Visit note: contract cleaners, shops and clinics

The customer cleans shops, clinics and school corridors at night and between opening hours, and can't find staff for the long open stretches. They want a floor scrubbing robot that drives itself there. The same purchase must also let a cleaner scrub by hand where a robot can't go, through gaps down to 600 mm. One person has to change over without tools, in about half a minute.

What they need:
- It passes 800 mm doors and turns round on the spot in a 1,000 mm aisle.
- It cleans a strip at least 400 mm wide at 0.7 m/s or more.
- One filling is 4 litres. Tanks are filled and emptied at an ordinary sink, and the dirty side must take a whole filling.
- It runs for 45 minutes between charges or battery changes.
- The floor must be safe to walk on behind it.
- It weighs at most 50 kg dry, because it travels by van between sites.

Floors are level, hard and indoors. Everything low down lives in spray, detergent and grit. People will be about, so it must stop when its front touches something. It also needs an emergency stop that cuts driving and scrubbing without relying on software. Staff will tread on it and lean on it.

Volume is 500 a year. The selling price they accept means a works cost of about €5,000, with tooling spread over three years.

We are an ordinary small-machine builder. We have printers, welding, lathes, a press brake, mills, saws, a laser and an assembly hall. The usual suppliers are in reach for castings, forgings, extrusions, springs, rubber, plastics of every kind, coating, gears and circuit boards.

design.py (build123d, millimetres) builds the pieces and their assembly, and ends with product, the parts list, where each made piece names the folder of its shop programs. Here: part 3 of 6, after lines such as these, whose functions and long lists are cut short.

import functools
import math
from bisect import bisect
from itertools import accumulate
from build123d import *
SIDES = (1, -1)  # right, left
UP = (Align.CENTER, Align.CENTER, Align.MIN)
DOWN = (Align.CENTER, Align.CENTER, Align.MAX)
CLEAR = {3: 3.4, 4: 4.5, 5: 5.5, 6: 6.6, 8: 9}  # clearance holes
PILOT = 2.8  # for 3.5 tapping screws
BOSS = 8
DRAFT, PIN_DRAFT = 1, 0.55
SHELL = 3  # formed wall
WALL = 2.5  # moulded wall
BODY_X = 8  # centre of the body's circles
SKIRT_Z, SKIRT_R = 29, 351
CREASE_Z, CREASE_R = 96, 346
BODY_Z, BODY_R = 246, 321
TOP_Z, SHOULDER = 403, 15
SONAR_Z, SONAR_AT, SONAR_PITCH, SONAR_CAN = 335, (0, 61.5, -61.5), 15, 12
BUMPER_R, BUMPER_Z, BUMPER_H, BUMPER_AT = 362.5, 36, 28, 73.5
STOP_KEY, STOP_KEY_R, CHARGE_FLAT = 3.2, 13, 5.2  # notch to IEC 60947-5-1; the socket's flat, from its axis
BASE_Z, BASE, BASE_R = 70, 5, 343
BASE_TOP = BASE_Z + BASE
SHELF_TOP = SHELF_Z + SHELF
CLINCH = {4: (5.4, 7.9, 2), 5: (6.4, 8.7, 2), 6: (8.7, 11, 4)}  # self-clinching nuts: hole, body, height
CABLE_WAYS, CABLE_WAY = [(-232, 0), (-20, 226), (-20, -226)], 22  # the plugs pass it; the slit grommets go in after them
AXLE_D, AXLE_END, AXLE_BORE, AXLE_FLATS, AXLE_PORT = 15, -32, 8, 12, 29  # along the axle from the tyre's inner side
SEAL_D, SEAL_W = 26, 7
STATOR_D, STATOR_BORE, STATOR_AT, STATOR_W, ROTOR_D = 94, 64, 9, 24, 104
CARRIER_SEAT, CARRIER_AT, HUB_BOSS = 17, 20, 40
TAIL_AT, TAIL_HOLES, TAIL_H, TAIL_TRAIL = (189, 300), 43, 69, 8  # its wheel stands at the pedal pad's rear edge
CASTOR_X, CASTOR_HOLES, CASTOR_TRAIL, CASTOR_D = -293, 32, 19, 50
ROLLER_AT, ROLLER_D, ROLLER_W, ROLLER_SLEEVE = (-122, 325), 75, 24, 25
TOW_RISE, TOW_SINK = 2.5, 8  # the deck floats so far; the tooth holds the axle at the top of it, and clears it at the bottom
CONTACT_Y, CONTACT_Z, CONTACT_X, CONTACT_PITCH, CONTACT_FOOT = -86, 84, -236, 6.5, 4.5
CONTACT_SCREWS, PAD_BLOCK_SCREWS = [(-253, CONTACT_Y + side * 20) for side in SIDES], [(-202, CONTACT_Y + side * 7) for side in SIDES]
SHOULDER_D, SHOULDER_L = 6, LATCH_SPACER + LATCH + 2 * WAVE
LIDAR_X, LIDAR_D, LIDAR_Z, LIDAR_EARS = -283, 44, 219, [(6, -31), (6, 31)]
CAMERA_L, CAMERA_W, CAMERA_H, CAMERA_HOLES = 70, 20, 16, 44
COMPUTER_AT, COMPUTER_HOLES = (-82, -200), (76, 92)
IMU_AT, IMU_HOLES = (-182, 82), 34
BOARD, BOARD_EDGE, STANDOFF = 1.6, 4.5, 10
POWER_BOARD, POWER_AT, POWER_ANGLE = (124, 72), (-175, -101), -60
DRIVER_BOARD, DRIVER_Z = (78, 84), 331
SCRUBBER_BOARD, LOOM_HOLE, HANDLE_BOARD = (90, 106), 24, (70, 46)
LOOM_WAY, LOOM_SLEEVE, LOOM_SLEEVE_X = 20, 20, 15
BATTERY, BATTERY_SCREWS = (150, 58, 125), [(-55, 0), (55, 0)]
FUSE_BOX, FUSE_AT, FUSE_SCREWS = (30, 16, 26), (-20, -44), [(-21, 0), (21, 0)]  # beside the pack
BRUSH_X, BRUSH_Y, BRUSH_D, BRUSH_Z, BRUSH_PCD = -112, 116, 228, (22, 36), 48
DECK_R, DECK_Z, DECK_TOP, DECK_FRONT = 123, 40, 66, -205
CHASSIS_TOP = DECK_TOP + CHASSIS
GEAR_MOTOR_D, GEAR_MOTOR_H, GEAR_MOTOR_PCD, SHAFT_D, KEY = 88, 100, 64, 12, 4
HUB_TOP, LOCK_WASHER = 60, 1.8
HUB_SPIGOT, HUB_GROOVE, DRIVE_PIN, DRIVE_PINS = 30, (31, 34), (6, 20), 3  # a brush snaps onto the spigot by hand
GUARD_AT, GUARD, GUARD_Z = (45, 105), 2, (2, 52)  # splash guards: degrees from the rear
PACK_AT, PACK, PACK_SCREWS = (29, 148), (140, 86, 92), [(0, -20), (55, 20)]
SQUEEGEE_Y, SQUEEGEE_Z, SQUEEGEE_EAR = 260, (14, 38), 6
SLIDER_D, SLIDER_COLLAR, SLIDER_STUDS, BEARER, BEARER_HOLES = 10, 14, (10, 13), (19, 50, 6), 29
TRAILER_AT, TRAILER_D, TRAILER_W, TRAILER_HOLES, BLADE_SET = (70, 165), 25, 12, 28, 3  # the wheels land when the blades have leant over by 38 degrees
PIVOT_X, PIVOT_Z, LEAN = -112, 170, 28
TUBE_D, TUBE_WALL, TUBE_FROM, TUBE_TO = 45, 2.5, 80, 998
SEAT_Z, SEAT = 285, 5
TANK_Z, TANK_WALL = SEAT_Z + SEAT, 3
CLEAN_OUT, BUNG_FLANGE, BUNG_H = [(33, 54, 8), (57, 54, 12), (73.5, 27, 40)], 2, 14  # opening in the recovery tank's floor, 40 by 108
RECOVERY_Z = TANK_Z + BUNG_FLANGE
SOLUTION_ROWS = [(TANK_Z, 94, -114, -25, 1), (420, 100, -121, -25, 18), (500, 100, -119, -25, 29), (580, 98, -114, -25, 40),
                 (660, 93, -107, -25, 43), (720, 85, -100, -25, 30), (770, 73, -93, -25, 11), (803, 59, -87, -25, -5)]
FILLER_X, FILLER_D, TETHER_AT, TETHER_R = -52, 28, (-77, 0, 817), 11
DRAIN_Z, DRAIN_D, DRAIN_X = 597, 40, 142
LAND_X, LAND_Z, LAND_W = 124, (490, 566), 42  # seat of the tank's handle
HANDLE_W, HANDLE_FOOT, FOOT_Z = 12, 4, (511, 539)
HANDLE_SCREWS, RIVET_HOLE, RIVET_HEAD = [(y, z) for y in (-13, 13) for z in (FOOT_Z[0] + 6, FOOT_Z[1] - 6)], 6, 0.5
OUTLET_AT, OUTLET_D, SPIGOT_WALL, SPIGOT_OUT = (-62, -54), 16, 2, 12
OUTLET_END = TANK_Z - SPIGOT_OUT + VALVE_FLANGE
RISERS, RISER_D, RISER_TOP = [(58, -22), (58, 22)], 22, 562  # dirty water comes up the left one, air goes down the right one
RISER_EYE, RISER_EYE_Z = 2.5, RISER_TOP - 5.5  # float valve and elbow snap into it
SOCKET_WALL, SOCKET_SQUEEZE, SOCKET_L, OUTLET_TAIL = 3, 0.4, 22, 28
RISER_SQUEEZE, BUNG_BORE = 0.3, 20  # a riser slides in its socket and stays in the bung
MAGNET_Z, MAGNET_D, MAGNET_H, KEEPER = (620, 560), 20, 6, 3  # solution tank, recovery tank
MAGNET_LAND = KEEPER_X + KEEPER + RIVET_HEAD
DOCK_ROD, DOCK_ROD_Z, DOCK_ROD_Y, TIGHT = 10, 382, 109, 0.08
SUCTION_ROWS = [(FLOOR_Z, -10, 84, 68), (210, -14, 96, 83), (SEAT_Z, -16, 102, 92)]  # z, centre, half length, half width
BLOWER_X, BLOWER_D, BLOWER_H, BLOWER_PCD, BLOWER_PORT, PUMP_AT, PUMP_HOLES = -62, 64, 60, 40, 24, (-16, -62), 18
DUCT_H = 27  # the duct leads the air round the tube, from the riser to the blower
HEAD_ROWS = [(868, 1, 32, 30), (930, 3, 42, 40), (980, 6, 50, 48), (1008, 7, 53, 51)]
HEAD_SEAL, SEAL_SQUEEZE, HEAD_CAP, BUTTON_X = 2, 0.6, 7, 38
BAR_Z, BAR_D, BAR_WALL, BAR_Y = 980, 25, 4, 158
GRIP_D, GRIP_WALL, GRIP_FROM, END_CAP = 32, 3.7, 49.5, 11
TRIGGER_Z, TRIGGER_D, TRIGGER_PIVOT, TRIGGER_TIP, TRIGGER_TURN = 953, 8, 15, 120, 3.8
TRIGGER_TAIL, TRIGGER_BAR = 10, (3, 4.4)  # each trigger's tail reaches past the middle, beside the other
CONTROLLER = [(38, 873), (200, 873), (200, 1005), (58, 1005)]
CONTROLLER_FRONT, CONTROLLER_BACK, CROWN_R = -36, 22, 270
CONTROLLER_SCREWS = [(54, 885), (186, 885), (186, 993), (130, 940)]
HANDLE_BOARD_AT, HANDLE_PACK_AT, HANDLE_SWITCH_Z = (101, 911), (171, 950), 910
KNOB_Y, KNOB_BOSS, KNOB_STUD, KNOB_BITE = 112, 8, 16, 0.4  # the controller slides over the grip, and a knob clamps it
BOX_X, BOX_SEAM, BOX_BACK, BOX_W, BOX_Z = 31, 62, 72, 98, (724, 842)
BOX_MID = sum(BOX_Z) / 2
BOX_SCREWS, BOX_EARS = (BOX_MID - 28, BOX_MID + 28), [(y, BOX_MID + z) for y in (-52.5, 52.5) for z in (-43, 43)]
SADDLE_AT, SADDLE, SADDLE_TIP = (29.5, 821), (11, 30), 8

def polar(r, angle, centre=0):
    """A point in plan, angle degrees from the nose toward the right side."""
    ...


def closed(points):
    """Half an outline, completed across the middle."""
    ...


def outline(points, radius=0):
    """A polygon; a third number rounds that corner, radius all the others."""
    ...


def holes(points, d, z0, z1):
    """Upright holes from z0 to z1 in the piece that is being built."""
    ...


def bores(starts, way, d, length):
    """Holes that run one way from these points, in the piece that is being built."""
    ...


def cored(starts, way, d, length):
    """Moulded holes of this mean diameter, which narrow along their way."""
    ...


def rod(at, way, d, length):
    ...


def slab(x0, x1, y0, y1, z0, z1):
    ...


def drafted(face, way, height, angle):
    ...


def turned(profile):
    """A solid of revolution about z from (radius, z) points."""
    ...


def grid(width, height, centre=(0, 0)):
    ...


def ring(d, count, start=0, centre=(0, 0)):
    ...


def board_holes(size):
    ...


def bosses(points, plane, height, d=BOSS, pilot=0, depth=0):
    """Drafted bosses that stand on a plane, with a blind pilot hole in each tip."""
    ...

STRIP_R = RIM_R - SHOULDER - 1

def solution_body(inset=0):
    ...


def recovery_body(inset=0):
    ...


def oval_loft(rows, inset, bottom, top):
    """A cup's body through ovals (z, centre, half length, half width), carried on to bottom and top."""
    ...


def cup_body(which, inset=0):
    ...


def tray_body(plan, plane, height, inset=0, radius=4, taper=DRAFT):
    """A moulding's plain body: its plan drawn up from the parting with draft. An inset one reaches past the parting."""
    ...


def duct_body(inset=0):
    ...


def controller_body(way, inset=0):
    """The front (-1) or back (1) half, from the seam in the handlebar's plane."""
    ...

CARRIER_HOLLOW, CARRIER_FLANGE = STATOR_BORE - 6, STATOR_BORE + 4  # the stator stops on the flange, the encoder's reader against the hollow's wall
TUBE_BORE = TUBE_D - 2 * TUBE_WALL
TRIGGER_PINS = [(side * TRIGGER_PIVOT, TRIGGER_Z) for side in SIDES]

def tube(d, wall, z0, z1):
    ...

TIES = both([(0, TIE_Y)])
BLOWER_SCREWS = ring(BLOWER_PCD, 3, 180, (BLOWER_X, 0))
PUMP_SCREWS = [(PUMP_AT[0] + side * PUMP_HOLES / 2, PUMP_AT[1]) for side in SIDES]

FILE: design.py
RISER_SOCKET, OUTLET_SOCKET = RISER_D + 2 * SOCKET_WALL, OUTLET_D + 2 * SOCKET_WALL


def make_tank_seat():
    _, x, a, b = SUCTION_ROWS[-1]
    with BuildPart() as seat:
        with BuildSketch(Plane.XY.offset(SEAT_Z)):
            with Locations((x, 0)):
                Ellipse(a, b)
        extrude(amount=SEAT)
        for points, d in (([(0, 0)], TUBE_D + 0.5), (RISERS, RISER_SOCKET + 0.1), ([OUTLET_AT], OUTLET_SOCKET + 0.1)):
            holes(points, d, SEAT_Z, TANK_Z)
        for points, d in ((TIES, 6), (BLOWER_SCREWS + PUMP_SCREWS, 4)):
            with Locations(*[(*p, TANK_Z) for p in points]):
                CounterSinkHole(CLEAR[d] / 2, 1.12 * d, counter_sink_angle=90)
    return seat.part


def make_air_duct():
    with BuildPart() as duct:
        add(duct_body())
        add(duct_body(WALL), mode=Mode.SUBTRACT)
        bosses(BLOWER_SCREWS, Plane.XY.offset(SEAT_Z - DUCT_H + WALL), DUCT_H - WALL)
        cored([(*p, SEAT_Z) for p in BLOWER_SCREWS], (0, 0, -1), CLEAR[4], DUCT_H)
        holes([(BLOWER_X, 0)], BLOWER_PORT, SEAT_Z - DUCT_H, SEAT_Z - DUCT_H + WALL)
    return duct.part


def make_riser_socket():
    """It seals round a riser from above; the left one takes the suction hose from below."""
    with BuildPart() as socket:
        add(tube(RISER_SOCKET, SOCKET_WALL + RISER_SQUEEZE, TANK_Z - SOCKET_L, TANK_Z))
    return socket.part


def make_loom_sleeve():
    """It lines a hole of the column's tube, and seals the control box to it."""
    with BuildPart() as sleeve:
        add(tube(LOOM_HOLE + 0.6, (LOOM_HOLE + 0.6 - LOOM_WAY) / 2, 0, LOOM_SLEEVE))
    return sleeve.part


def make_outlet_socket():
    """It seals round the solution tank's outlet, and its tail takes the pump's hose."""
    bore, r, floor = OUTLET_D / 2 - SOCKET_SQUEEZE, OUTLET_SOCKET / 2, -SPIGOT_OUT - 3
    with BuildPart() as socket:
        add(turned([(bore + 1, 0), (r, 0), (r, floor - SOCKET_WALL, 2), (4, floor - SOCKET_WALL), (4, -OUTLET_TAIL), (1.8, -OUTLET_TAIL), (1.8, floor), (bore, floor), (bore, -2)]))
    return socket.part


SOLUTION_TOP = SOLUTION_ROWS[-1][0]


def make_solution_tank():
    """It is filled to its tick, with the rated 4 litres that the recovery tank takes."""
    neck = rod((FILLER_X, 0, SOLUTION_TOP - TANK_WALL), (0, 0, 1), FILLER_D, TANK_WALL)
    faces = list(neck.faces().filter_by(GeomType.CYLINDER))
    for skin in (solution_body(), solution_body(TANK_WALL)):  # outside and inside meet in the filler's hole
        *walls, top = skin.faces().sort_by(Axis.Z)
        faces += [*walls, top.cut(neck).face()]
    with BuildPart() as tank:
        add(Solid(Shell(faces)))
        holes([OUTLET_AT], OUTLET_D, TANK_Z - 1, TANK_Z + TANK_WALL + 1)
        bores([(1 - MAGNET_LAND, 0, MAGNET_Z[0])], (-1, 0, 0), RIVET_HOLE, TANK_WALL + 2)
    return tank.part


def make_recovery_tank():
    with BuildPart() as tank:
        add(recovery_body())
        add(recovery_body(TANK_WALL), mode=Mode.SUBTRACT)
        bores([(DRAIN_X + 1, 0, DRAIN_Z)], (-1, 0, 0), FILLER_D, TANK_WALL + 2)
        with BuildSketch(Plane.XY.offset(RECOVERY_Z)):
            add(outline(closed(CLEAN_OUT)))
        extrude(amount=TANK_WALL + 0.5, mode=Mode.SUBTRACT)
        bores([(MAGNET_LAND - 1, 0, MAGNET_Z[1])], (1, 0, 0), RIVET_HOLE, TANK_WALL + 2)
        bores([(LAND_X + 1, y, z) for y, z in HANDLE_SCREWS], (-1, 0, 0), RIVET_HOLE, TANK_WALL + 2)
    return tank.part


def make_tank_bung():
    """It pulls out by hand with both risers, the elbow and the float, and opens the tank for rinsing; the tank stands on its flange."""
    inside = RECOVERY_Z + TANK_WALL + 2
    with BuildPart() as bung:
        for z, grow, height, taper in ((TANK_Z, 3, BUNG_FLANGE, 0), (RECOVERY_Z, 0.6, inside - RECOVERY_Z, 0), (inside, 0.6, TANK_Z + BUNG_H - inside, 10)):  # flange, seat, lead-in
            with BuildSketch(Plane.XY.offset(z)):
                add(outline(closed(CLEAN_OUT)))
                offset(amount=grow)
            extrude(amount=height, taper=taper)
        holes(RISERS, BUNG_BORE, TANK_Z, TANK_Z + BUNG_H)
    return bung.part


def make_tank_outlet():
    with BuildPart() as outlet:
        add(tube(OUTLET_D, SPIGOT_WALL, OUTLET_END, TANK_Z + TANK_WALL))
    return outlet.part


def make_tank_riser():
    with BuildPart() as riser:
        add(tube(RISER_D, SPIGOT_WALL, TANK_Z - SPIGOT_OUT, RISER_TOP))
        bores([(-RISER_D, 0, RISER_EYE_Z)], (1, 0, 0), RISER_EYE, 2 * RISER_D)
    return riser.part


def make_filler_cap():
    with BuildPart() as cap:
        add(turned([(0, 17), (21, 17, 3), (21.5, 0), (FILLER_D / 2 + 0.5, 0), (FILLER_D / 2 + 0.5, -7), (FILLER_D / 2 - 1, -9), (FILLER_D / 2 - 4, -9), (FILLER_D / 2 - 4, 3), (FILLER_D / 2 - 4, 12, 2), (0, 12)]))
        holes([(0, 0)], 2.5, 12, 17)  # breather
    return cap.part


def make_drain_cap():
    with BuildPart() as cap:
        add(turned([(0, 4), (25, 4, 4), (25, -12, 1), (DRAIN_D / 2 + 0.8, -12), (DRAIN_D / 2 - 0.8, -9), (DRAIN_D / 2 - 0.8, 0), (0, 0)]))
    return cap.part


def handle_moulding():
    loop = Pos(LAND_X, 521) * Rot(0, 0, LEAN)  # level when the column leans
    with BuildSketch(mode=Mode.PRIVATE) as side:
        with Locations(loop):
            add(outline([(-30, -22), (112, -22, 20), (112, 24, 20), (74, 24, 8), (50, 44, 8), (-30, 44)]))
            add(outline([(26, -11, 6), (52, -11, 8), (60, -6.5, 6), (70, -11.5, 6), (80, -6.5, 6), (88, -11, 6), (101, -11, 8), (101, 13, 10), (34, 13, 6)]), mode=Mode.SUBTRACT)
        add(outline([(LAND_X, LAND_Z[0]), (300, LAND_Z[0]), (300, 640), (DRAIN_X + 12, 640), (DRAIN_X + 12, DRAIN_Z - 28), (LAND_X, DRAIN_Z - 28)]), mode=Mode.INTERSECT)
    with BuildSketch(mode=Mode.PRIVATE) as pockets:  # between a rim and its ribs
        add(side.sketch)
        offset(amount=-2.2, kind=Kind.INTERSECTION)
        with Locations(loop):
            with Locations(*[(x, 0) for x in (6, 20, 34, 48, 62, 76, 90)]):
                Rectangle(1.8, 200, mode=Mode.SUBTRACT)
            Rectangle(300, 1.8, mode=Mode.SUBTRACT)
    with BuildPart() as handle:
        face = Plane.XZ * side.sketch.face()
        for way in SIDES:
            add(drafted(Face(face.outer_wire()), (0, way, 0), HANDLE_W / 2, DRAFT))
            add(drafted(Face(face.inner_wires()[0]), (0, way, 0), HANDLE_W / 2, -DRAFT), mode=Mode.SUBTRACT)
            add([drafted(Plane.XZ.offset(-way * HANDLE_W / 2) * f, (0, -way, 0), (HANDLE_W - WALL) / 2, DRAFT) for f in pockets.faces() if f.area > 25], mode=Mode.SUBTRACT)
            add(drafted(Plane.XZ * outline([(LAND_X, FOOT_Z[0]), (LAND_X + HANDLE_FOOT, FOOT_Z[0]), (LAND_X + HANDLE_FOOT, FOOT_Z[1]), (LAND_X, FOOT_Z[1])]), (0, way, 0), LAND_W / 2 - 2, PIN_DRAFT))  # foot
    return handle.part


def make_tank_handle():
    with BuildPart() as handle:
        add(handle_moulding())
        bores([(LAND_X, y, z) for y, z in HANDLE_SCREWS], (1, 0, 0), CLEAR[4], HANDLE_FOOT)
    return handle.part


def make_dock_rod():
    with BuildPart() as cross:
        Cylinder(DOCK_ROD / 2, 2 * DOCK_ROD_Y)
    return cross.part


def box_body(way, inset=0):
    """The control box (-1) or its lid (1), from their seam."""
    plan = outline(closed([(-BOX_W / 2, (BOX_Z[1] - BOX_Z[0]) / 2), (BOX_W / 2, (BOX_Z[1] - BOX_Z[0]) / 2)]), 8)
    return tray_body(plan, Plane((BOX_SEAM, 0, BOX_MID), x_dir=(0, 1, 0), z_dir=(way, 0, 0)), BOX_BACK - BOX_SEAM if way > 0 else BOX_SEAM - BOX_X, inset, 3.5, 1.5)


def box_flanges(way):
    """The lobes along the seam that carry the screws."""
    with BuildPart(mode=Mode.PRIVATE) as lobes:
        with BuildSketch(Plane.YZ.offset(BOX_SEAM)):
            with Locations(*[(0, z) for _, z in BOX_EARS[:2]]):
                RectangleRounded(BOX_W + 18, 22, 5)
        extrude(amount=way * WALL, taper=DRAFT)
    return lobes.part


def make_control_box():
    toward_tube = Plane((BOX_SEAM, 0, 0), x_dir=(0, 1, 0), z_dir=(-1, 0, 0))
    with BuildPart() as box:
        add(box_body(-1))
        bosses([(y, -z) for y, z in BOX_EARS], toward_tube, 12, 8.5)
        add(box_flanges(-1))
        add(box_body(-1, WALL), mode=Mode.SUBTRACT)
        floor = toward_tube.offset(BOX_SEAM - BOX_X)
        bosses([(0, -z) for z in BOX_SCREWS], floor, BOX_X - TUBE_D / 2 - RIVET_HEAD, 9)
        bosses([(0, -BOX_MID)], floor, BOX_X - TUBE_D / 2, LOOM_HOLE + 4)
        saddles = [(side * SADDLE_AT[0], -SADDLE_AT[1]) for side in SIDES]
        with BuildSketch(floor):  # a ribbed saddle on each side of the tube
            with Locations(*saddles):
                RectangleRounded(*SADDLE, 2)
        extrude(amount=BOX_X - SADDLE_TIP, taper=DRAFT)
        with BuildSketch(toward_tube.offset(BOX_SEAM - SADDLE_TIP)):
            with Locations(*saddles):
                with GridLocations(0, 9, 1, 3):
                    Rectangle(SADDLE[0] - 4, 7.4)
        extrude(amount=SADDLE_TIP - BOX_X, taper=DRAFT, mode=Mode.SUBTRACT)
        bosses([(y, BOX_MID + z) for y, z in board_holes(SCRUBBER_BOARD)], Plane.YZ.offset(BOX_X + WALL), 6, 6.5, 2.3, 7)
        cored([(BOX_SEAM, y, z) for y, z in BOX_EARS], (-1, 0, 0), PILOT, 10)
        for heights, d in ((BOX_SCREWS, CLEAR[4]), ([BOX_MID], LOOM_HOLE)):
            cored([(BOX_X + WALL, 0, z) for z in heights], (-1, 0, 0), d, BOX_X + WALL - TUBE_D / 2)
    return box.part


def make_control_box_lid():
    with BuildPart() as lid:
        add(box_body(1))
        bosses(BOX_EARS, Plane.YZ.offset(BOX_SEAM), 4, 8.5)
        add(box_flanges(1))
        add(box_body(1, WALL), mode=Mode.SUBTRACT)
        bores([(BOX_SEAM, y, z) for y, z in BOX_EARS], (1, 0, 0), 3.8, 10)
    return lid.part


def make_box_seal():
    with BuildPart() as seal:
        with BuildSketch():
            RectangleRounded(BOX_W, BOX_Z[1] - BOX_Z[0], 8)
            with Locations(*[(0, z - BOX_MID) for _, z in BOX_EARS[:2]]):
                RectangleRounded(BOX_W + 18, 22, 5)
            RectangleRounded(BOX_W - 8, BOX_Z[1] - BOX_Z[0] - 8, 4, mode=Mode.SUBTRACT)
        extrude(amount=HEAD_SEAL)
        holes([(y, z - BOX_MID) for y, z in BOX_EARS], 4, 0, HEAD_SEAL)
    return seal.part

# ================================================================ head and handle controller

HEAD_TOP = HEAD_ROWS[-1][0]
CAP_Z = HEAD_TOP + HEAD_SEAL - SEAL_SQUEEZE
CAP_TOP = CAP_Z + HEAD_CAP
TRIGGER_HOLE, TRIGGER_LIFT = 11, 1.5  # the trigger rests on its hole's lower edge
SWITCH_AT_TAIL, SWITCH_Z = (3.3, -5.5), TRIGGER_Z - TRIGGER_BAR[1] / 2 - 13
SWITCH_SEATS = [Rot(0, 0, turn) * Pos(*SWITCH_AT_TAIL, SWITCH_Z) * Rot(0, 0, -90) for turn in (0, 180)]


HEAD_HOLES = [*(((0, side * 55, z), (0, -side, 0), d, 25) for side in SIDES for z, d in ((BAR_Z, BAR_D + 0.2), (TRIGGER_Z + TRIGGER_LIFT, TRIGGER_HOLE))),
              *(((60, y, z), (-1, 0, 0), 5, 22) for y, z in [(0, BAR_Z), *TRIGGER_PINS])]  # the pins go in by the last three


def head_moulding():
    with BuildPart() as head:
        add(cup_body("head"))
        add(cup_body("head", WALL), mode=Mode.SUBTRACT)
        holes([(0, 0)], TUBE_D + 0.4, HEAD_ROWS[0][0], HEAD_ROWS[0][0] + WALL + 1)
    return head.part


def make_head():
    with BuildPart() as head:
        add(head_moulding())
        for start, way, d, length in HEAD_HOLES:
            bores([start], way, d, length)
    return head.part


def head_oval(grow=0):
    _, x, a, b = HEAD_ROWS[-1]
    return Face(Wire([Edge.make_ellipse(a + grow, b + grow, Plane((x, 0, 0)))]))


def make_head_seal():
    with BuildPart() as seal:
        with BuildSketch(Plane.XY.offset(CAP_Z - HEAD_SEAL)):
            add(head_oval(1))
            add(head_oval(-4), mode=Mode.SUBTRACT)
        extrude(amount=HEAD_SEAL)
    return seal.part


def head_cap_body(inset=0):
    _, x, a, b = HEAD_ROWS[-1]
    body = oval_loft([(CAP_Z, x, a + 1, b + 1), (CAP_TOP, x, a, b)], inset, CAP_Z - inset, CAP_TOP - inset)
    return body.fillet(4 - inset, body.faces().sort_by(Axis.Z)[-1].edges())


def make_head_cap():
    top = CAP_TOP
    with BuildPart() as cap:
        add(head_cap_body())
        add(head_cap_body(WALL), mode=Mode.SUBTRACT)
        bosses([(0, 0)], Plane((0, 0, top - WALL), z_dir=(0, 0, -1)), top - WALL - BAR_Z - BAR_D / 2, 8.5)
        cored([(0, 0, BAR_Z + BAR_D / 2)], (0, 0, 1), CLEAR[4], top - BAR_Z - BAR_D / 2)
        holes([(BUTTON_X, 0)], 12.2, top - WALL - 1, top)
    return cap.part


def make_handlebar():
    with BuildPart() as bar:
        add(tube(BAR_D, BAR_WALL, -BAR_Y, BAR_Y))
        bores([(-BAR_D, 0, 0)], (1, 0, 0), 4, 2 * BAR_D)
        bores([(0, 0, 0)], (0, 1, 0), 4, BAR_D)
    return bar.part


def make_grip():
    with BuildPart() as grip:
        add(tube(GRIP_D, GRIP_WALL, GRIP_FROM, BAR_Y))
    return grip.part


def make_grip_cap():
    r = BAR_D / 2 - BAR_WALL
    with BuildPart() as cap:
        add(turned([(0, END_CAP), (GRIP_D / 2, END_CAP, 5), (GRIP_D / 2, 0, 1), (r + 0.2, 0), (r + 0.2, -10), (r - 1, -12), (r - 3, -12), (r - 3, 6, 2), (0, 6)]))
    return cap.part


def make_trigger():
    """Its tail, inside the column, presses the switch down by 1.6 when the fingers lift its blade."""
    with BuildPart() as trigger:
        add(rod((0, TRIGGER_TAIL + 1, 0), (0, 1, 0), TRIGGER_D, TRIGGER_TIP - TRIGGER_TAIL + 1))
        fillet(trigger.edges().group_by(Axis.Y)[-1], 2)
        add(slab(0.3, 0.3 + TRIGGER_BAR[0], -TRIGGER_TAIL, TRIGGER_PIVOT, -TRIGGER_BAR[1] / 2, TRIGGER_BAR[1] / 2))
        with BuildSketch(Plane.YZ):
            add(outline([(50, 0), (52, -9, 3), (66, -9, 10), (80, -4.5, 20), (TRIGGER_TIP - 2, -4.5, 1.5), (TRIGGER_TIP - 2, 0)]))
        extrude(amount=3, both=True)
        bores([(-TRIGGER_D, TRIGGER_PIVOT, 0)], (1, 0, 0), 3.4, 2 * TRIGGER_D)
    return trigger.part


def make_switch_holder():
    """Its two ears hang on the triggers' pins, which set its height and turn."""
    with BuildPart() as holder:
        add(rod((0, 0, SWITCH_Z - 4), (0, 0, 1), TUBE_BORE, 10))
        add([Rot(0, 0, turn) * slab(5, 8, TRIGGER_PIVOT - 4.5, TUBE_BORE / 2, SWITCH_Z, TRIGGER_Z + 4.5) for turn in (0, 180)])
        add(rod((0, 0, SWITCH_Z - 4), (0, 0, 1), TUBE_BORE - 0.6, 40), mode=Mode.INTERSECT)
        add([seat * slab(-10.1, 10.1, -3.4, 3.4, 0, 10) for seat in SWITCH_SEATS], mode=Mode.SUBTRACT)
        add([seat * slab(-9.4, 9.4, -2, 2, -4, 0) for seat in SWITCH_SEATS], mode=Mode.SUBTRACT)  # for the terminals
        holes([(14, 0), (-14, 0)], 5.5, SWITCH_Z - 4, SWITCH_Z + 10)
        bores([(-TUBE_D / 2, y, z) for y, z in TRIGGER_PINS], (1, 0, 0), 3.1, TUBE_D)
    return holder.part


CONTROLLER_RIB = 150
HANDLE_BOARD_HOLES = [(HANDLE_BOARD_AT[0] + y, HANDLE_BOARD_AT[1] + z) for y, z in board_holes(HANDLE_BOARD)]
HANDLE_PACK_SCREWS = [(HANDLE_PACK_AT[0], HANDLE_PACK_AT[1] + side * 12) for side in SIDES]


def controller_notches():
    """For the grip, the trigger and the switch."""
    trigger = outline([(-6, TRIGGER_Z - 11.5), (0, TRIGGER_Z - 12), (6, TRIGGER_Z - 11.5), (6, TRIGGER_Z + 7.5), (0, TRIGGER_Z + 8), (-6, TRIGGER_Z + 7.5)])
    return [rod((0, 30, BAR_Z), (0, 1, 0), GRIP_D + 0.4, CONTROLLER_RIB - 25), Solid.extrude(Plane.XZ.offset(-30) * trigger, (0, 36, 0)),
            rod((0, CONTROLLER[1][0] - 6, HANDLE_SWITCH_Z), (0, 1, 0), 15.2, 10)]


def controller_half(way):
    """What both halves share: the shell, its bosses and a saddle for the grip."""
    with BuildPart(mode=Mode.PRIVATE) as half:
        with BuildSketch(Plane.YZ):
            with Locations((CONTROLLER_RIB, BAR_Z)):
                Rectangle(1.6, 40)
        extrude(amount=way * 40, taper=-0.5)
        add([Solid.make_cone(BOSS / 2, BOSS / 2 + 0.5, 40, Plane((0, y, z), z_dir=(way, 0, 0))) for y, z in CONTROLLER_SCREWS])
        add(controller_body(way, WALL / 2), mode=Mode.INTERSECT)
        add(controller_body(way) - controller_body(way, WALL))
        add(controller_notches(), mode=Mode.SUBTRACT)
    return half.part


def make_controller_front():
    middle = (CONTROLLER[0][0] + CONTROLLER[1][0]) / 2
    with BuildPart() as front:
        add(controller_half(-1))
        with BuildSketch(Plane.YZ.offset(CONTROLLER_FRONT - 3)):  # raised chevron
            add(outline([(172, 982, 1), (167, 938, 8), (78, 906, 1), (74, 912, 1), (156, 946, 6), (165, 982, 1)]))
        relief = extrude(amount=12, taper=-5, mode=Mode.PRIVATE)
        add((relief & rod((CONTROLLER_FRONT + CROWN_R, middle, 860), (0, 0, 1), 2 * CROWN_R + 2, 170)) - rod((CONTROLLER_FRONT + CROWN_R, middle, 860), (0, 0, 1), 2 * CROWN_R - 2, 170))
        for y, z in CONTROLLER_SCREWS:
            cored([(0, y, z)], (-1, 0, 0), PILOT, round(-CONTROLLER_FRONT - 3 - (y - middle) ** 2 / (2 * CROWN_R)))
    return front.part


def insert_seat():
    """The knob's insert goes in from inside, against a shoulder."""
    return Solid.make_cone(3.55, 3.45, 8.2, Plane((CONTROLLER_BACK - WALL, KNOB_Y, BAR_Z), z_dir=(1, 0, 0)))


def make_controller_back():
    floor = Plane((CONTROLLER_BACK - WALL, 0, 0), x_dir=(0, 1, 0), z_dir=(-1, 0, 0))
    with BuildPart() as back:
        add(controller_half(1))
        bosses([(y, -z) for y, z in HANDLE_BOARD_HOLES], floor, 6, 6.5, 2.3, 7)
        bosses([(KNOB_Y, BAR_Z)], Plane.YZ.offset(CONTROLLER_BACK), KNOB_BOSS, 12)
        add(insert_seat(), mode=Mode.SUBTRACT)
        bores([(CONTROLLER_BACK, KNOB_Y, BAR_Z)], (1, 0, 0), 6.2, KNOB_BOSS)
        cored([(0, y, z) for y, z in CONTROLLER_SCREWS], (1, 0, 0), 4, CONTROLLER_BACK)
        bores([(CONTROLLER_BACK - WALL - 1, y, z) for y, z in HANDLE_PACK_SCREWS], (1, 0, 0), CLEAR[3], 5)
        bores([(CONTROLLER_BACK - WALL - 1, y, z) for y, z in (HANDLE_PACK_AT, (100, 950))], (1, 0, 0), 8, 5)  # leads of pack and keypad
    return back.part


# ================================================================ circuit boards

def bare_board(size, way=0):
    with BuildPart() as board:
        with BuildSketch():
            RectangleRounded(*size, 2)
            if way:
                Circle(way / 2, mode=Mode.SUBTRACT)
        extrude(amount=BOARD)
        holes(board_holes(size), 3.2, 0, BOARD)
    return board.part


def make_power_board():
    return bare_board(POWER_BOARD)


def make_driver_board():
    x, y = DRIVER_PLUGS["motor"]
    with BuildPart() as board:
        add(bare_board(DRIVER_BOARD))
        holes([(x + 5.3, y - 4.8)], 1.8, 0, BOARD)  # for the motor plug's peg
    return board.part


def make_scrubber_board():
    return bare_board(SCRUBBER_BOARD, LOOM_WAY)


def make_handle_board():
    return bare_board(HANDLE_BOARD)


# ================================================================ standard parts

# head diameter and height by thread
HEADS = {"ISO4762": {4: (7, 4), 5: (8.5, 5), 6: (10, 6)}, "ISO7380": {3: (5.7, 1.65), 4: (7.6, 2.2), 5: (9.5, 2.75), 6: (10.5, 3.3), 8: (14, 4.4)},
         "ISO7045": {3: (5.6, 2.4)}, "TAPPING": {2.9: (5.5, 2.41), 3.5: (6.6, 2.9)}}


@functools.cache
def make_screw(name):
    standard, size = name.split()
    d, length = map(float, size.lstrip("M").split("x"))
    point = (0.8 * d, 0.1 * d) if standard == "TAPPING" else (0.1 * d, 0.4 * d)
    shank = [(0, -length), (point[1], -length), (d / 2, point[0] - length)]
    if standard == "ISO10642":
        top, head = 0, [(d / 2, -0.62 * d), (1.12 * d, 0)]
    else:
        across, top = HEADS[standard][d]
        head = [(d / 2, 0), (across / 2, 0), *{"ISO4762": [(across / 2, top, 0.1 * d)], "ISO7380": [(across / 2, 0.2 * top), (0.42 * across, 0.75 * top, d / 2), (0.25 * across, top)]}.get(standard, [(across / 2, top, 0.4 * top)])]
    with BuildPart() as screw:
        add(turned([*shank, *head, (0, top)]))
        with BuildSketch(Plane.XY.offset(top)):
            if standard in ("ISO7045", "TAPPING"):
                Rectangle(d, d / 5)
                Rectangle(d / 5, d)
            else:
                RegularPolygon((0.4 if standard == "ISO4762" else 0.31) * d, 6, major_radius=False)
        extrude(amount=-0.36 * d, mode=Mode.SUBTRACT)
    return screw.part


@functools.cache
def make_ring(bore, d, length, z=0):
    """Washers, sleeves, inserts, standoffs and the rings of a bearing."""
    with BuildPart() as piece:
        with BuildSketch(Plane.XY.offset(z)):
            Circle(d / 2)
            Circle(bore / 2, mode=Mode.SUBTRACT)
        extrude(amount=length)
    return piece.part


@functools.cache
def make_pin(d, length):
    """ISO 2338 and ISO 8734 dowel pins, and disc magnets."""
    with BuildPart() as pin:
        Cylinder(d / 2, length, align=UP)
        chamfer(pin.edges().filter_by(GeomType.CIRCLE), min(d, length) / 10)
    return pin.part


@functools.cache
def make_nut(d, flats, height, collar=0):
    with BuildPart() as nut:
        with BuildSketch():
            RegularPolygon(flats / 2, 6, major_radius=False)
        extrude(amount=height - collar)
        if collar:  # the nylon insert's seat
            Cylinder(0.47 * flats, height, align=UP)
        holes([(0, 0)], d, 0, height)
    return nut.part


@functools.cache
def make_spring_pin(d, length):
    with BuildPart() as pin:
        add(make_pin(d, length))
        holes([(0, 0)], 0.6 * d, 0, length)
        add(slab(-0.06 * d, 0.06 * d, -d, 0, 0, length), mode=Mode.SUBTRACT)
    return pin.part


def make_shoulder_screw():
    """ISO 7379."""
    r, top = SHOULDER_D / 2, SHOULDER_L + 4.5
    with BuildPart() as screw:
        add(turned([(0, -9.5), (2, -9.5), (2.5, -9), (2.5, 0), (r, 0), (r, SHOULDER_L), (5, SHOULDER_L), (5, top, 0.4), (0, top)]))
        with BuildSketch(Plane.XY.offset(top)):
            RegularPolygon(1.5, 6, major_radius=False)
        extrude(amount=-2.4, mode=Mode.SUBTRACT)
    return screw.part


def make_thumb_screw():
    """DIN 464."""
    with BuildPart() as screw:
        add(turned([(0, -10), (1.6, -10), (2, -9.6), (2, 0), (4, 0), (4, 6), (8, 6, 0.4), (8, 9.5, 0.4), (0, 9.5)]))
    return screw.part


def make_knurled_nut():
    with BuildPart() as nut:
        add(turned([(3, 0), (6, 0), (6, 7.8), (12, 7.8), (12, 13.8), (3, 13.8)]))
    return nut.part


def make_star_knob():
    """DIN 6336."""
    with BuildPart() as knob:
        with BuildSketch(Plane.XY.offset(10)) as star:
            Circle(16)
            with PolarLocations(18, 7):
                Circle(4.8, mode=Mode.SUBTRACT)
            fillet(star.vertices(), 2)
        extrude(amount=11)
        fillet(knob.faces().sort_by(Axis.Z)[-1].edges(), 1.5)
        add(turned([(0, -KNOB_STUD), (2.4, -KNOB_STUD), (3, 0.6 - KNOB_STUD), (3, 0), (6, 0), (6, 10), (0, 10)]))
    return knob.part


@functools.cache
def make_clinch_nut(d):
    hole, body, height = CLINCH[d]
    with BuildPart() as nut:
        add(turned([(d / 2, -0.9), (hole / 2, -0.9), (hole / 2, 0), (body / 2, 0), (body / 2, height), (d / 2, height)]))
    return nut.part


def make_grommet():
    r = CABLE_WAY / 2
    with BuildPart() as grommet:
        add(turned([(r - 1.5, -BASE, 0.5), (r - 0.5, -BASE), (r + 0.15, 1.5 - BASE), (r + 0.15, 0), (r + 2, 0), (r + 2, 1.5, 0.5), (r - 1.5, 1.5, 1)]))
    return grommet.part


def make_rivet_nut(sealed):
    """Drawn before its neck is folded."""
    r = RIVET_HOLE / 2
    end = [(2, -13.5), (0, -13.5), (0, -14.5), (r - 0.4, -14.5), (r, -14.1)] if sealed else [(2, -10), (r - 0.4, -10), (r, -9.6)]
    with BuildPart() as nut:
        add(turned([(r, 0), (r + 0.5, 0), (r + 0.5, RIVET_HEAD), (2.35, RIVET_HEAD), (2.35, -5.5), (2, -5.5), *end]))
    return nut.part


def make_o_ring():
    with BuildPart() as seal:
        Torus(51.25, 0.75)
    return seal.part


def make_shaft_seal():
    r, outer = AXLE_D / 2, SEAL_D / 2
    with BuildPart() as seal:
        add(turned([(r + 1.5, 0), (outer - 0.4, 0), (outer, 0.7), (outer, SEAL_W), (outer - 1.4, SEAL_W), (outer - 1.4, 2), (r + 2.2, 2), (r + 2.4, 6.5), (r + 1.6, 6.5), (r - 0.2, 5), (r + 1.4, 2)]))
    return seal.part


# ================================================================ bought units: wheels

POLES, SLOTS, ENCODER_D, ENCODER_W = 20, 18, 46, 6


def make_stator():
    with BuildPart() as stator:
        with BuildSketch(Plane.XY.offset(STATOR_AT)):
            Circle(STATOR_D / 2)
            Circle(STATOR_BORE / 2 + 0.02, mode=Mode.SUBTRACT)
            with PolarLocations(STATOR_D / 2, SLOTS):
                Rectangle(5, 2.5, mode=Mode.SUBTRACT)
        extrude(amount=STATOR_W)
    return stator.part


def make_magnet_ring():
    with BuildPart() as rotor:
        with BuildSketch(Plane.XY.offset(STATOR_AT)):
            Circle(ROTOR_D / 2 - 0.02)
            Circle(STATOR_D / 2 + 0.5, mode=Mode.SUBTRACT)
            with PolarLocations(STATOR_D / 2, POLES):  # gaps between the magnets
                Rectangle(5, 1.5, mode=Mode.SUBTRACT)
        extrude(amount=STATOR_W)
    return rotor.part


def make_encoder_reader():
    with BuildPart() as reader:
        add(slab(ENCODER_D / 2 + 0.5, CARRIER_HOLLOW, -5, 5, CARRIER_AT - 9, CARRIER_AT))
        Cylinder(CARRIER_HOLLOW / 2 - 0.02, CARRIER_AT, align=UP, mode=Mode.INTERSECT)
    return reader.part


CASTOR_W, CASTOR_WHEEL, CASTOR_RACE, CASTOR_PLATE = 48, 16.5, 9, 2
CASTOR_AXLE = (CASTOR_TRAIL, 0, CASTOR_D / 2 - BASE_Z)
TAIL_D, TAIL_W, TAIL_HUB = 50, 18, 22


def make_castor_mount():
    with BuildPart() as mount:
        with BuildSketch():
            RectangleRounded(CASTOR_HOLES + 10, CASTOR_HOLES + 10, 4)
        extrude(amount=-CASTOR_PLATE)
        holes(grid(CASTOR_HOLES, CASTOR_HOLES), 5, -CASTOR_PLATE, 0)
        Cylinder(15, CASTOR_RACE, align=DOWN)
        Cylinder(4, CASTOR_RACE + 22.5, align=DOWN)
    return mount.part


def make_castor_hood():
    x, _, z = CASTOR_AXLE
    gap = CASTOR_W - 2 * CASTOR_WHEEL
    with BuildPart() as hood:
        with BuildSketch(Plane.XZ):
            with Locations((x, z)):
                Circle(CASTOR_D / 2 + 3)
                Rectangle(150, 150, rotation=35, align=(Align.CENTER, Align.MAX), mode=Mode.SUBTRACT)
        extrude(amount=CASTOR_W / 2 - 0.5, both=True)
        fillet(hood.edges().filter_by(GeomType.CIRCLE), 1.5)
        add([rod((0, 0, -CASTOR_RACE - 0.2), (0, 0, -1), gap + 3, 25), rod((x, -gap / 2, z), (0, 1, 0), 30, gap)])
        bores([(x, gap / 2, z), (x, -CASTOR_W / 2, z)], (0, 1, 0), CASTOR_D + 2, CASTOR_WHEEL)
        add(rod((x, 4 - CASTOR_W / 2, z), (0, 1, 0), 6, CASTOR_W - 8))
        holes([(0, 0)], 8.2, -CASTOR_RACE - 22.7, 0)
    return hood.part


def make_castor_wheel():
    near, far, r = CASTOR_W / 2 - CASTOR_WHEEL + 0.3, CASTOR_W / 2, CASTOR_D / 2
    with BuildPart() as wheel:
        add(turned([(3.1, near), (r, near, 2.5), (r, far, 2.5), (18, far), (18, far - 1.5), (6, far - 1.5), (6, far), (0, far), (0, far - 3.9), (3.1, far - 3.9)]))
    return wheel.part


def make_tail_fork():
    z = TAIL_D / 2 - TAIL_H
    with BuildPart() as fork:
        with BuildSketch():
            RectangleRounded(60, 60, 4.8)
        extrude(amount=-2)
        holes(grid(TAIL_HOLES, TAIL_HOLES), 6.4, -2, 0)
        with BuildSketch(*[Plane.XZ.offset(side * (TAIL_HUB / 2 + 1)) for side in SIDES]):
            with Locations((0, -1)):
                Rectangle(52, 2)
            with Locations((TAIL_TRAIL, z)):
                Circle(11)
            make_hull()
        extrude(amount=1, both=True)
        with BuildSketch(*[Plane.XZ.offset(side * (TAIL_HUB / 2 + 3.8)) for side in SIDES]):  # the axle bolt's head and nut
            with Locations((TAIL_TRAIL, z)):
                RegularPolygon(4.8, 6, major_radius=False)
        extrude(amount=1.8, both=True)
        add(rod((TAIL_TRAIL, -TAIL_HUB / 2, z), (0, 1, 0), 6, TAIL_HUB))
    return fork.part


def make_tail_wheel():
    with BuildPart() as wheel:
        add(turned(closed([(3.1, TAIL_HUB / 2 - 0.2), (6.9, TAIL_HUB / 2 - 0.2), (6.9, 3.6), (18.5, 3.6), (18.5, TAIL_W / 2), (TAIL_D / 2, TAIL_W / 2, 4)])))
    return wheel.part


ROLLER_CORE, ROLLER_HUB = 48, 15


def make_roller_tyre():
    with BuildPart() as tyre:
        add(turned(closed([(ROLLER_CORE / 2, ROLLER_W / 2), (ROLLER_D / 2, ROLLER_W / 2, ROLLER_W / 2 - 1)])))
    return tyre.part


def make_roller_core():
    with BuildPart() as core:
        add(make_ring(ROLLER_HUB + 0.2, ROLLER_CORE, ROLLER_W, -ROLLER_W / 2))
        with BuildSketch(Plane.XY.offset(ROLLER_W / 2), Plane.XY.offset(7 - ROLLER_W / 2)):  # pockets between the spokes
            with PolarLocations(17, 10):
                SlotOverall(9, 6)
        extrude(amount=-7, mode=Mode.SUBTRACT)
    return core.part


def make_roller_sleeve():
    """The inner rings of the wheel's two 608 bearings with their spacer."""
    return make_ring(8.1, ROLLER_HUB, ROLLER_SLEEVE, -ROLLER_SLEEVE / 2)


# ================================================================ bought units: the carrier's electrics

EAR, BATTERY_DOCK, PLUG = 2, 8, (36, 16, 10)
CATCH_X, CATCH, CATCH_H, BARB = 44, 1.5, 20, 0.6  # the docks' sprung catches
STOP_COLLAR, STOP_TRAVEL, STOP_TOP = 9, 4, 25


def arc_of(profile, half_angle, centre=0):
    """A section swept round the nose."""
    with BuildPart(mode=Mode.PRIVATE) as arc:
        with BuildSketch(Plane((centre, 0, 0), x_dir=(*polar(1, half_angle), 0), z_dir=(*polar(1, half_angle + 90), 0))):
            add(profile)
        revolve(axis=Axis((centre, 0, 0), (0, 0, 1)), revolution_arc=2 * half_angle)
    return arc.part


def make_bumper():
    skin = lambda z: (CREASE_R + (SKIRT_R - CREASE_R) * (CREASE_Z - z) / (CREASE_Z - SKIRT_Z) + 0.02, z)
    top = BUMPER_Z + BUMPER_H
    return arc_of(outline([skin(BUMPER_Z), (BUMPER_R, BUMPER_Z, 8), (BUMPER_R, top, 8), skin(top)]), BUMPER_AT)


def make_led_tape():
    top = TOP_Z - SHELL
    return arc_of(outline([(STRIP_R - 9, top - 1.5), (STRIP_R - 1, top - 1.5), (STRIP_R - 1, top), (STRIP_R - 9, top)]), 56, BODY_X)


def make_stop_body():
    with BuildPart() as body:
        add(turned([(0, -20), (11, -20), (11, 0), (14.5, 0), (14.5, STOP_COLLAR, 1), (8.1, STOP_COLLAR), (8.1, -6), (0, -6)]))
        add(slab(10, STOP_KEY_R - 1.1, -1.5, 1.5, -2, 0))
    return body.part


def make_stop_head():
    neck = STOP_COLLAR + STOP_TRAVEL
    with BuildPart() as head:
        add(turned([(0, STOP_TRAVEL - 6), (8, STOP_TRAVEL - 6), (8, neck), (14, neck), (14, STOP_TOP - 8), (20, STOP_TOP - 7, 1), (20, STOP_TOP - 1.5, 2), (8, STOP_TOP, 30), (0, STOP_TOP)]))
    return head.part


def make_stop_contacts():
    with BuildPart() as contacts:
        add(slab(-14.5, 14.5, -14.5, 14.5, -20, -13))
        fillet(contacts.edges().filter_by(Axis.Z), 2)
        add([slab(x + 0.15, x + 9.85, -15, 15, -44, -20) for x in (-10, 0)])
        holes([(0, 0)], 22, -20, -13)
    return contacts.part


@functools.cache
def make_panel_button(d, depth):
    with BuildPart() as button:
        r = d / 2
        add(turned([(0, -depth), (r - 1, -depth), (r - 1, -12), (r, -12), (r, 0), (r + 1.5, 0), (r + 1.5, 1.2), (r + 0.7, 2), (r - 2, 2), (r - 2, 1), (r - 2.3, 1), (r - 2.3, 2.3), (0, 2.3)]))
    return button.part


def make_charge_socket():
    with BuildPart() as socket:
        add(turned([(0, -10), (4.8, -10), (4.8, -6.5), (6, -6.5), (6, -2), (7.5, -2), (7.5, 0), (6, 0), (6, 7), (4.8, 7), (4.8, -2), (0, -2)]))
        add([rod((*p, -2), (0, 0, 1), 1, 7) for p in ring(5.4, 3)])
        add(slab(CHARGE_FLAT, 8, -8, 8, 0, 7), mode=Mode.SUBTRACT)
    return socket.part


def make_socket_cap():
    with BuildPart() as cap:
        add(turned([(0, 2), (7.5, 2, 1), (7.5, 0), (5, 0), (5, -3), (4.4, -4), (3.8, -4), (3.8, 0), (0, 0)]))
    return cap.part


CONTACT_POLES = [CONTACT_Y + CONTACT_PITCH * (k - 1.5) for k in range(4)]


def make_dock_contacts():
    """Its plungers are drawn pressed in by 3 of their 5 mm."""
    x = CONTACT_SCREWS[0][0]
    with BuildPart() as block:
        add([slab(x - 9, x + 9, CONTACT_Y - half, CONTACT_Y + half, BASE_TOP, top) for half, top in ((25, BASE_TOP + 3), (14, CONTACT_Z + 7))])
        add([rod((x, y, CONTACT_Z), (1, 0, 0), 2.5, CONTACT_X - x) for y in CONTACT_POLES])
        holes(CONTACT_SCREWS, CLEAR[4], BASE_TOP, BASE_TOP + 3)
    return block.part


def make_dock_pads():
    """Its upright strips keep the plungers through the deck's whole float."""
    with BuildPart() as block:
        add([slab(CONTACT_X + 0.4, end, CONTACT_Y - 14, CONTACT_Y + 14, CHASSIS_TOP, top) for end, top in ((PAD_BLOCK_SCREWS[0][0] + 6, CHASSIS_TOP + CONTACT_FOOT), (CONTACT_X + 16, CONTACT_Z + 14))])
        add([slab(CONTACT_X, CONTACT_X + 1, y - 2.7, y + 2.7, CONTACT_Z - TOW_RISE - 4, CONTACT_Z + TOW_SINK + 4) for y in CONTACT_POLES])
        holes(PAD_BLOCK_SCREWS, CLEAR[4], CHASSIS_TOP, CHASSIS_TOP + CONTACT_FOOT)
    return block.part


def make_lidar():
    r = LIDAR_D / 2
    with BuildPart() as lidar:
        with BuildSketch(Plane.XY.offset(SHELF_TOP)):
            Circle(r + 1)
            with Locations(*LIDAR_EARS):
                Circle(6)
            make_hull()
        extrude(amount=EAR)
        add(turned([(0, LIDAR_Z), (r - 1, LIDAR_Z, 4), (r - 1, BODY_Z - 9), (r, BODY_Z - 8), (r, SHELF_TOP + 30, 3), (0, SHELF_TOP + 30)]))
        holes(LIDAR_EARS, CLEAR[4], SHELF_TOP, SHELF_TOP + EAR)
    return lidar.part


def make_depth_camera():
    with BuildPart() as camera:
        with BuildSketch():
            SlotOverall(CAMERA_L, CAMERA_W)
        extrude(amount=-CAMERA_H)
        holes([(-22, 0), (0, 0), (22, 0)], 8, -0.6, 0)  # emitter and lenses
        holes([(side * CAMERA_HOLES / 2, 0) for side in SIDES], 3, -CAMERA_H, 6 - CAMERA_H)
    return camera.part


def make_sonar():
    cans = [(side * SONAR_PITCH / 2, 0) for side in SIDES]
    with BuildPart() as sonar:
        with BuildSketch():
            SlotOverall(34, 18)
        extrude(amount=1.5)
        fillet(sonar.faces().sort_by(Axis.Z)[-1].edges(), 0.8)
        add([rod((*p, 0), (0, 0, -1), SONAR_CAN - 0.1, 14) for p in cans])
        holes(cans, SONAR_CAN - 2, 1.2, 1.5)
    return sonar.part


def eared_box(size, flange, screws):
    with BuildPart() as box:
        with BuildSketch():
            RectangleRounded(*flange, 4)
        extrude(amount=EAR)
        with BuildSketch():
            RectangleRounded(*size[:2], 4)
        extrude(amount=size[2])
        holes(screws, CLEAR[4], 0, EAR)
    return box.part


COMPUTER, IMU = (96, 82, 38), (24, 24, 10)


def make_computer():
    with BuildPart() as computer:
        add(eared_box(COMPUTER, (COMPUTER[0], COMPUTER_HOLES[1] + 10), grid(*COMPUTER_HOLES)))
        add([slab(x - 2, x + 2, -50, 50, COMPUTER[2] - 8, COMPUTER[2]) for x in range(-35, 36, 7)], mode=Mode.SUBTRACT)  # cooling fins
    return computer.part


def make_inertial_unit():
    return eared_box(IMU, (IMU_HOLES + 10, IMU[1]), [(side * IMU_HOLES / 2, 0) for side in SIDES])


def make_fuse_box():
    return eared_box(FUSE_BOX, (FUSE_SCREWS[1][0] * 2 + 12, FUSE_BOX[1]), FUSE_SCREWS)


def make_antenna():
    with BuildPart() as antenna:
        Box(14, 60, 1, align=DOWN)
    return antenna.part


def catches(room=0):
    """Two arms with barbs that point outward; with room, what they need in the pack to bend."""
    top, back = BATTERY_DOCK + CATCH_H, CATCH_X - CATCH - room
    arm = outline([(back, BATTERY_DOCK), (CATCH_X, BATTERY_DOCK), (CATCH_X, top - 3), (CATCH_X + BARB, top - 2.5), (CATCH_X, top), (back, top)])
    return [Rot(0, 0, turn) * Solid.extrude(Plane.XZ.offset(-5) * arm, (0, -10, 0)) for turn in (0, 180)]


def pack_dock(size):
    with BuildPart(mode=Mode.PRIVATE) as dock:
        with BuildSketch():
            RectangleRounded(*size[:2], 8)
        extrude(amount=BATTERY_DOCK)
        Box(PLUG[0], PLUG[1], BATTERY_DOCK + PLUG[2], align=UP)
        add(catches())
    return dock.part


@functools.cache
def make_pack(size):
    """A lithium pack; it snaps onto its dock."""
    with BuildPart() as pack:
        with BuildSketch(Plane.XY.offset(BATTERY_DOCK)):
            RectangleRounded(*size[:2], 8)
        extrude(amount=size[2])
        fillet(pack.faces().sort_by(Axis.Z)[-1].edges(), 5)
        Box(PLUG[0], PLUG[1], BATTERY_DOCK + PLUG[2], align=UP, mode=Mode.SUBTRACT)
        add(catches(2 * BARB), mode=Mode.SUBTRACT)
        top = BATTERY_DOCK + size[2]
        add([slab(-35, 35, y - 8, y + 8, top - 16, top) for y in (-15, 15)], mode=Mode.SUBTRACT)  # finger grip
        with BuildSketch(*[Plane.XZ.offset(side * size[1] / 2) for side in SIDES]):  # grooves for thumb and fingers
            with Locations((0, top - 28)):
                SlotOverall(64, 12)
        extrude(amount=2, both=True, mode=Mode.SUBTRACT)
    return pack.part


def make_battery_dock():
    with BuildPart() as dock:
        add(pack_dock(BATTERY))
        holes(BATTERY_SCREWS, CLEAR[4], 0, EAR)
        holes(BATTERY_SCREWS, 9, EAR, BATTERY_DOCK)
    return dock.part


# ================================================================ bought units: the scrubber's

SHAFT_END, PUMP, CELL_PACK, FLOAT_L, FLOAT_RISE = BRUSH_Z[1] + 0.5, (30, 24, 50), (48, 70, 22), 32, 12
PUMP_TAILS, HOSE_TAIL = [(-9, 0), (7, 5), (7, -5)], 2.8  # one inlet, and an outlet for each brush
BOX_BOARD_X, HANDLE_BOARD_X = BOX_X + WALL + 6, CONTROLLER_BACK - WALL - 6


def make_pack_dock():
    with BuildPart() as dock:
        add(pack_dock(PACK))
        holes(PACK_SCREWS, 4, 0, BATTERY_DOCK)
    return dock.part


def make_gear_motor():
    r, top = GEAR_MOTOR_D / 2, CHASSIS_TOP + GEAR_MOTOR_H
    with BuildPart() as motor:
        add(turned([(0, CHASSIS_TOP + 20), (8.1, CHASSIS_TOP + 20), (8.1, DECK_TOP), (15, DECK_TOP), (15, CHASSIS_TOP), (r, CHASSIS_TOP), (r, CHASSIS_TOP + 34, 2), (r - 6, CHASSIS_TOP + 34), (r - 6, top, 4), (0, top)]))
        holes(ring(GEAR_MOTOR_PCD, 4, 45), 5, CHASSIS_TOP, CHASSIS_TOP + 12)
    return motor.part


def make_gear_motor_shaft():
    with BuildPart() as shaft:
        add(turned([(0, SHAFT_END), (SHAFT_D / 2 - 0.5, SHAFT_END), (SHAFT_D / 2, SHAFT_END + 0.5), (SHAFT_D / 2, HUB_TOP), (8, HUB_TOP), (8, CHASSIS_TOP + 19.9), (0, CHASSIS_TOP + 19.9)]))
        add(slab(0, SHAFT_D / 2 + 1.5, -KEY / 2, KEY / 2, SHAFT_END + 2, HUB_TOP - 2))  # DIN 6885 key
        holes([(0, 0)], 5, SHAFT_END, SHAFT_END + 13)
    return shaft.part


def make_brush_disc():
    """Six fingers snap into the hub's groove. A rim that leans inward catches the water, which falls through the holes at its foot."""
    bore, (low, top), (under, over) = HUB_SPIGOT / 2 + 0.15, BRUSH_Z, HUB_GROOVE
    with BuildPart() as disc:
        add(turned([(bore, low), (BRUSH_D / 2 - 6, low), (BRUSH_D / 2 - 6, top), (79, top), (76, top + 12), (73, top + 12), (76, top), (bore + 3.5, top), (bore + 3.5, low + 2), (bore + 1.5, low + 2),
                    (bore + 1.5, top), (bore, top), (bore, over - 0.2), (bore - 0.65, under + 1.2), (bore - 0.65, under + 0.6), (bore, under - 0.1)]))
        with BuildSketch(Plane.XY.offset(top)):
            with PolarLocations(bore, 6, 30):
                Rectangle(4, 2)
        extrude(amount=low + 2 - top, mode=Mode.SUBTRACT)
        holes(ring(BRUSH_PCD, 2 * DRIVE_PINS), DRIVE_PIN[0] + 0.5, low, top)
        holes(ring(137.5, 12), 14, low, top)
    return disc.part


def make_bristles():
    with BuildPart() as bristles:
        add(turned([(76, 0), (BRUSH_D / 2, 0), (BRUSH_D / 2 - 8, BRUSH_Z[0]), (78, BRUSH_Z[0])]))
        with BuildSketch():
            with PolarLocations(96, 18):  # gaps between the rows of tufts
                Rectangle(50, 5)
        extrude(amount=BRUSH_Z[0] - 4, mode=Mode.SUBTRACT)
    return bristles.part


def make_splash_guard():
    """It lies round the deck's rear corner."""
    r, (foot, top) = DECK_R - 1, GUARD_Z
    lean = (top - DECK_Z) * math.tan(math.radians(5))
    return arc_of(outline([(r, foot), (r + GUARD, foot), (r + GUARD, DECK_Z), (r + GUARD - lean, top), (r - lean, top), (r, DECK_Z)]), (GUARD_AT[1] - GUARD_AT[0]) / 2)


def make_rod_bearing():
    d, length, flange = BEARER
    screws = [(0, side * BEARER_HOLES / 2) for side in SIDES]
    with BuildPart() as bearing:
        with BuildSketch():
            SlotOverall(BEARER_HOLES + 11, d + 6, rotation=90)
        extrude(amount=flange)
        Cylinder(d / 2, length, align=UP)
        holes([(0, 0)], SLIDER_D + 0.04, 0, length)
        holes(screws, CLEAR[4], 0, flange)
    return bearing.part


TRAILER_H, TRAILER_PLATE = SQUEEGEE_Z[1] - SQUEEGEE_EAR - BLADE_SET, 1.5
TRAILER_AXLE = (0, 0, TRAILER_D / 2 - TRAILER_H)


def make_trailer_fork():
    gap = TRAILER_W + 1
    with BuildPart() as fork:
        with BuildSketch():
            RectangleRounded(18, TRAILER_HOLES + 10, 3)
        extrude(amount=-TRAILER_PLATE)
        holes([(0, side * TRAILER_HOLES / 2) for side in SIDES], CLEAR[4], -TRAILER_PLATE, 0)
        with BuildSketch(*[Plane.XZ.offset(side * (gap + TRAILER_PLATE) / 2) for side in SIDES]):
            with Locations((0, -1)):
                Rectangle(18, 1)
            with Locations((0, TRAILER_AXLE[2])):
                Circle(5)
            make_hull()
        extrude(amount=TRAILER_PLATE / 2, both=True)
        add(rod((0, -gap / 2, TRAILER_AXLE[2]), (0, 1, 0), 4, gap))
    return fork.part

def make_trailer_wheel():
    with BuildPart() as wheel:
        add(turned(closed([(2.1, TRAILER_W / 2 + 0.3), (4, TRAILER_W / 2 + 0.3), (4, TRAILER_W / 2), (TRAILER_D / 2, TRAILER_W / 2, 3)])))
    return wheel.part


def make_blower():
    r = BLOWER_D / 2
    with BuildPart() as blower:
        add(turned([(0, -6), (BLOWER_PORT / 2, -6), (BLOWER_PORT / 2, 0), (r, 0), (r, -24), (r - 4, -24), (r - 4, -BLOWER_H, 6), (0, -BLOWER_H)]))
        holes(ring(BLOWER_PCD, 3, 180), 4, -10, 0)
    return blower.part


def make_pump():
    with BuildPart() as pump:
        Box(*PUMP, align=DOWN)
        fillet(pump.edges().filter_by(Axis.Z), 4)
        add([rod((*at, -PUMP[2]), (0, 0, -1), HOSE_TAIL, 6) for at in PUMP_TAILS])
        holes([(side * PUMP_HOLES / 2, 0) for side in SIDES], 4, -8, 0)
    return pump.part


RISER_BORE, FITTING_BORE = RISER_D - 2 * SPIGOT_WALL, 15


def riser_spigot():
    """It goes into a riser, and its two pips snap into the eyes."""
    with BuildPart(mode=Mode.PRIVATE) as spigot:
        add(tube(RISER_BORE, (RISER_BORE - FITTING_BORE) / 2, -9, 0))
        add([Solid.make_cone(1.1, 0.3, 1, Plane((way * (RISER_BORE / 2 - 0.4), 0, RISER_EYE_Z - RISER_TOP), z_dir=(way, 0, 0))) for way in SIDES])
    return spigot.part
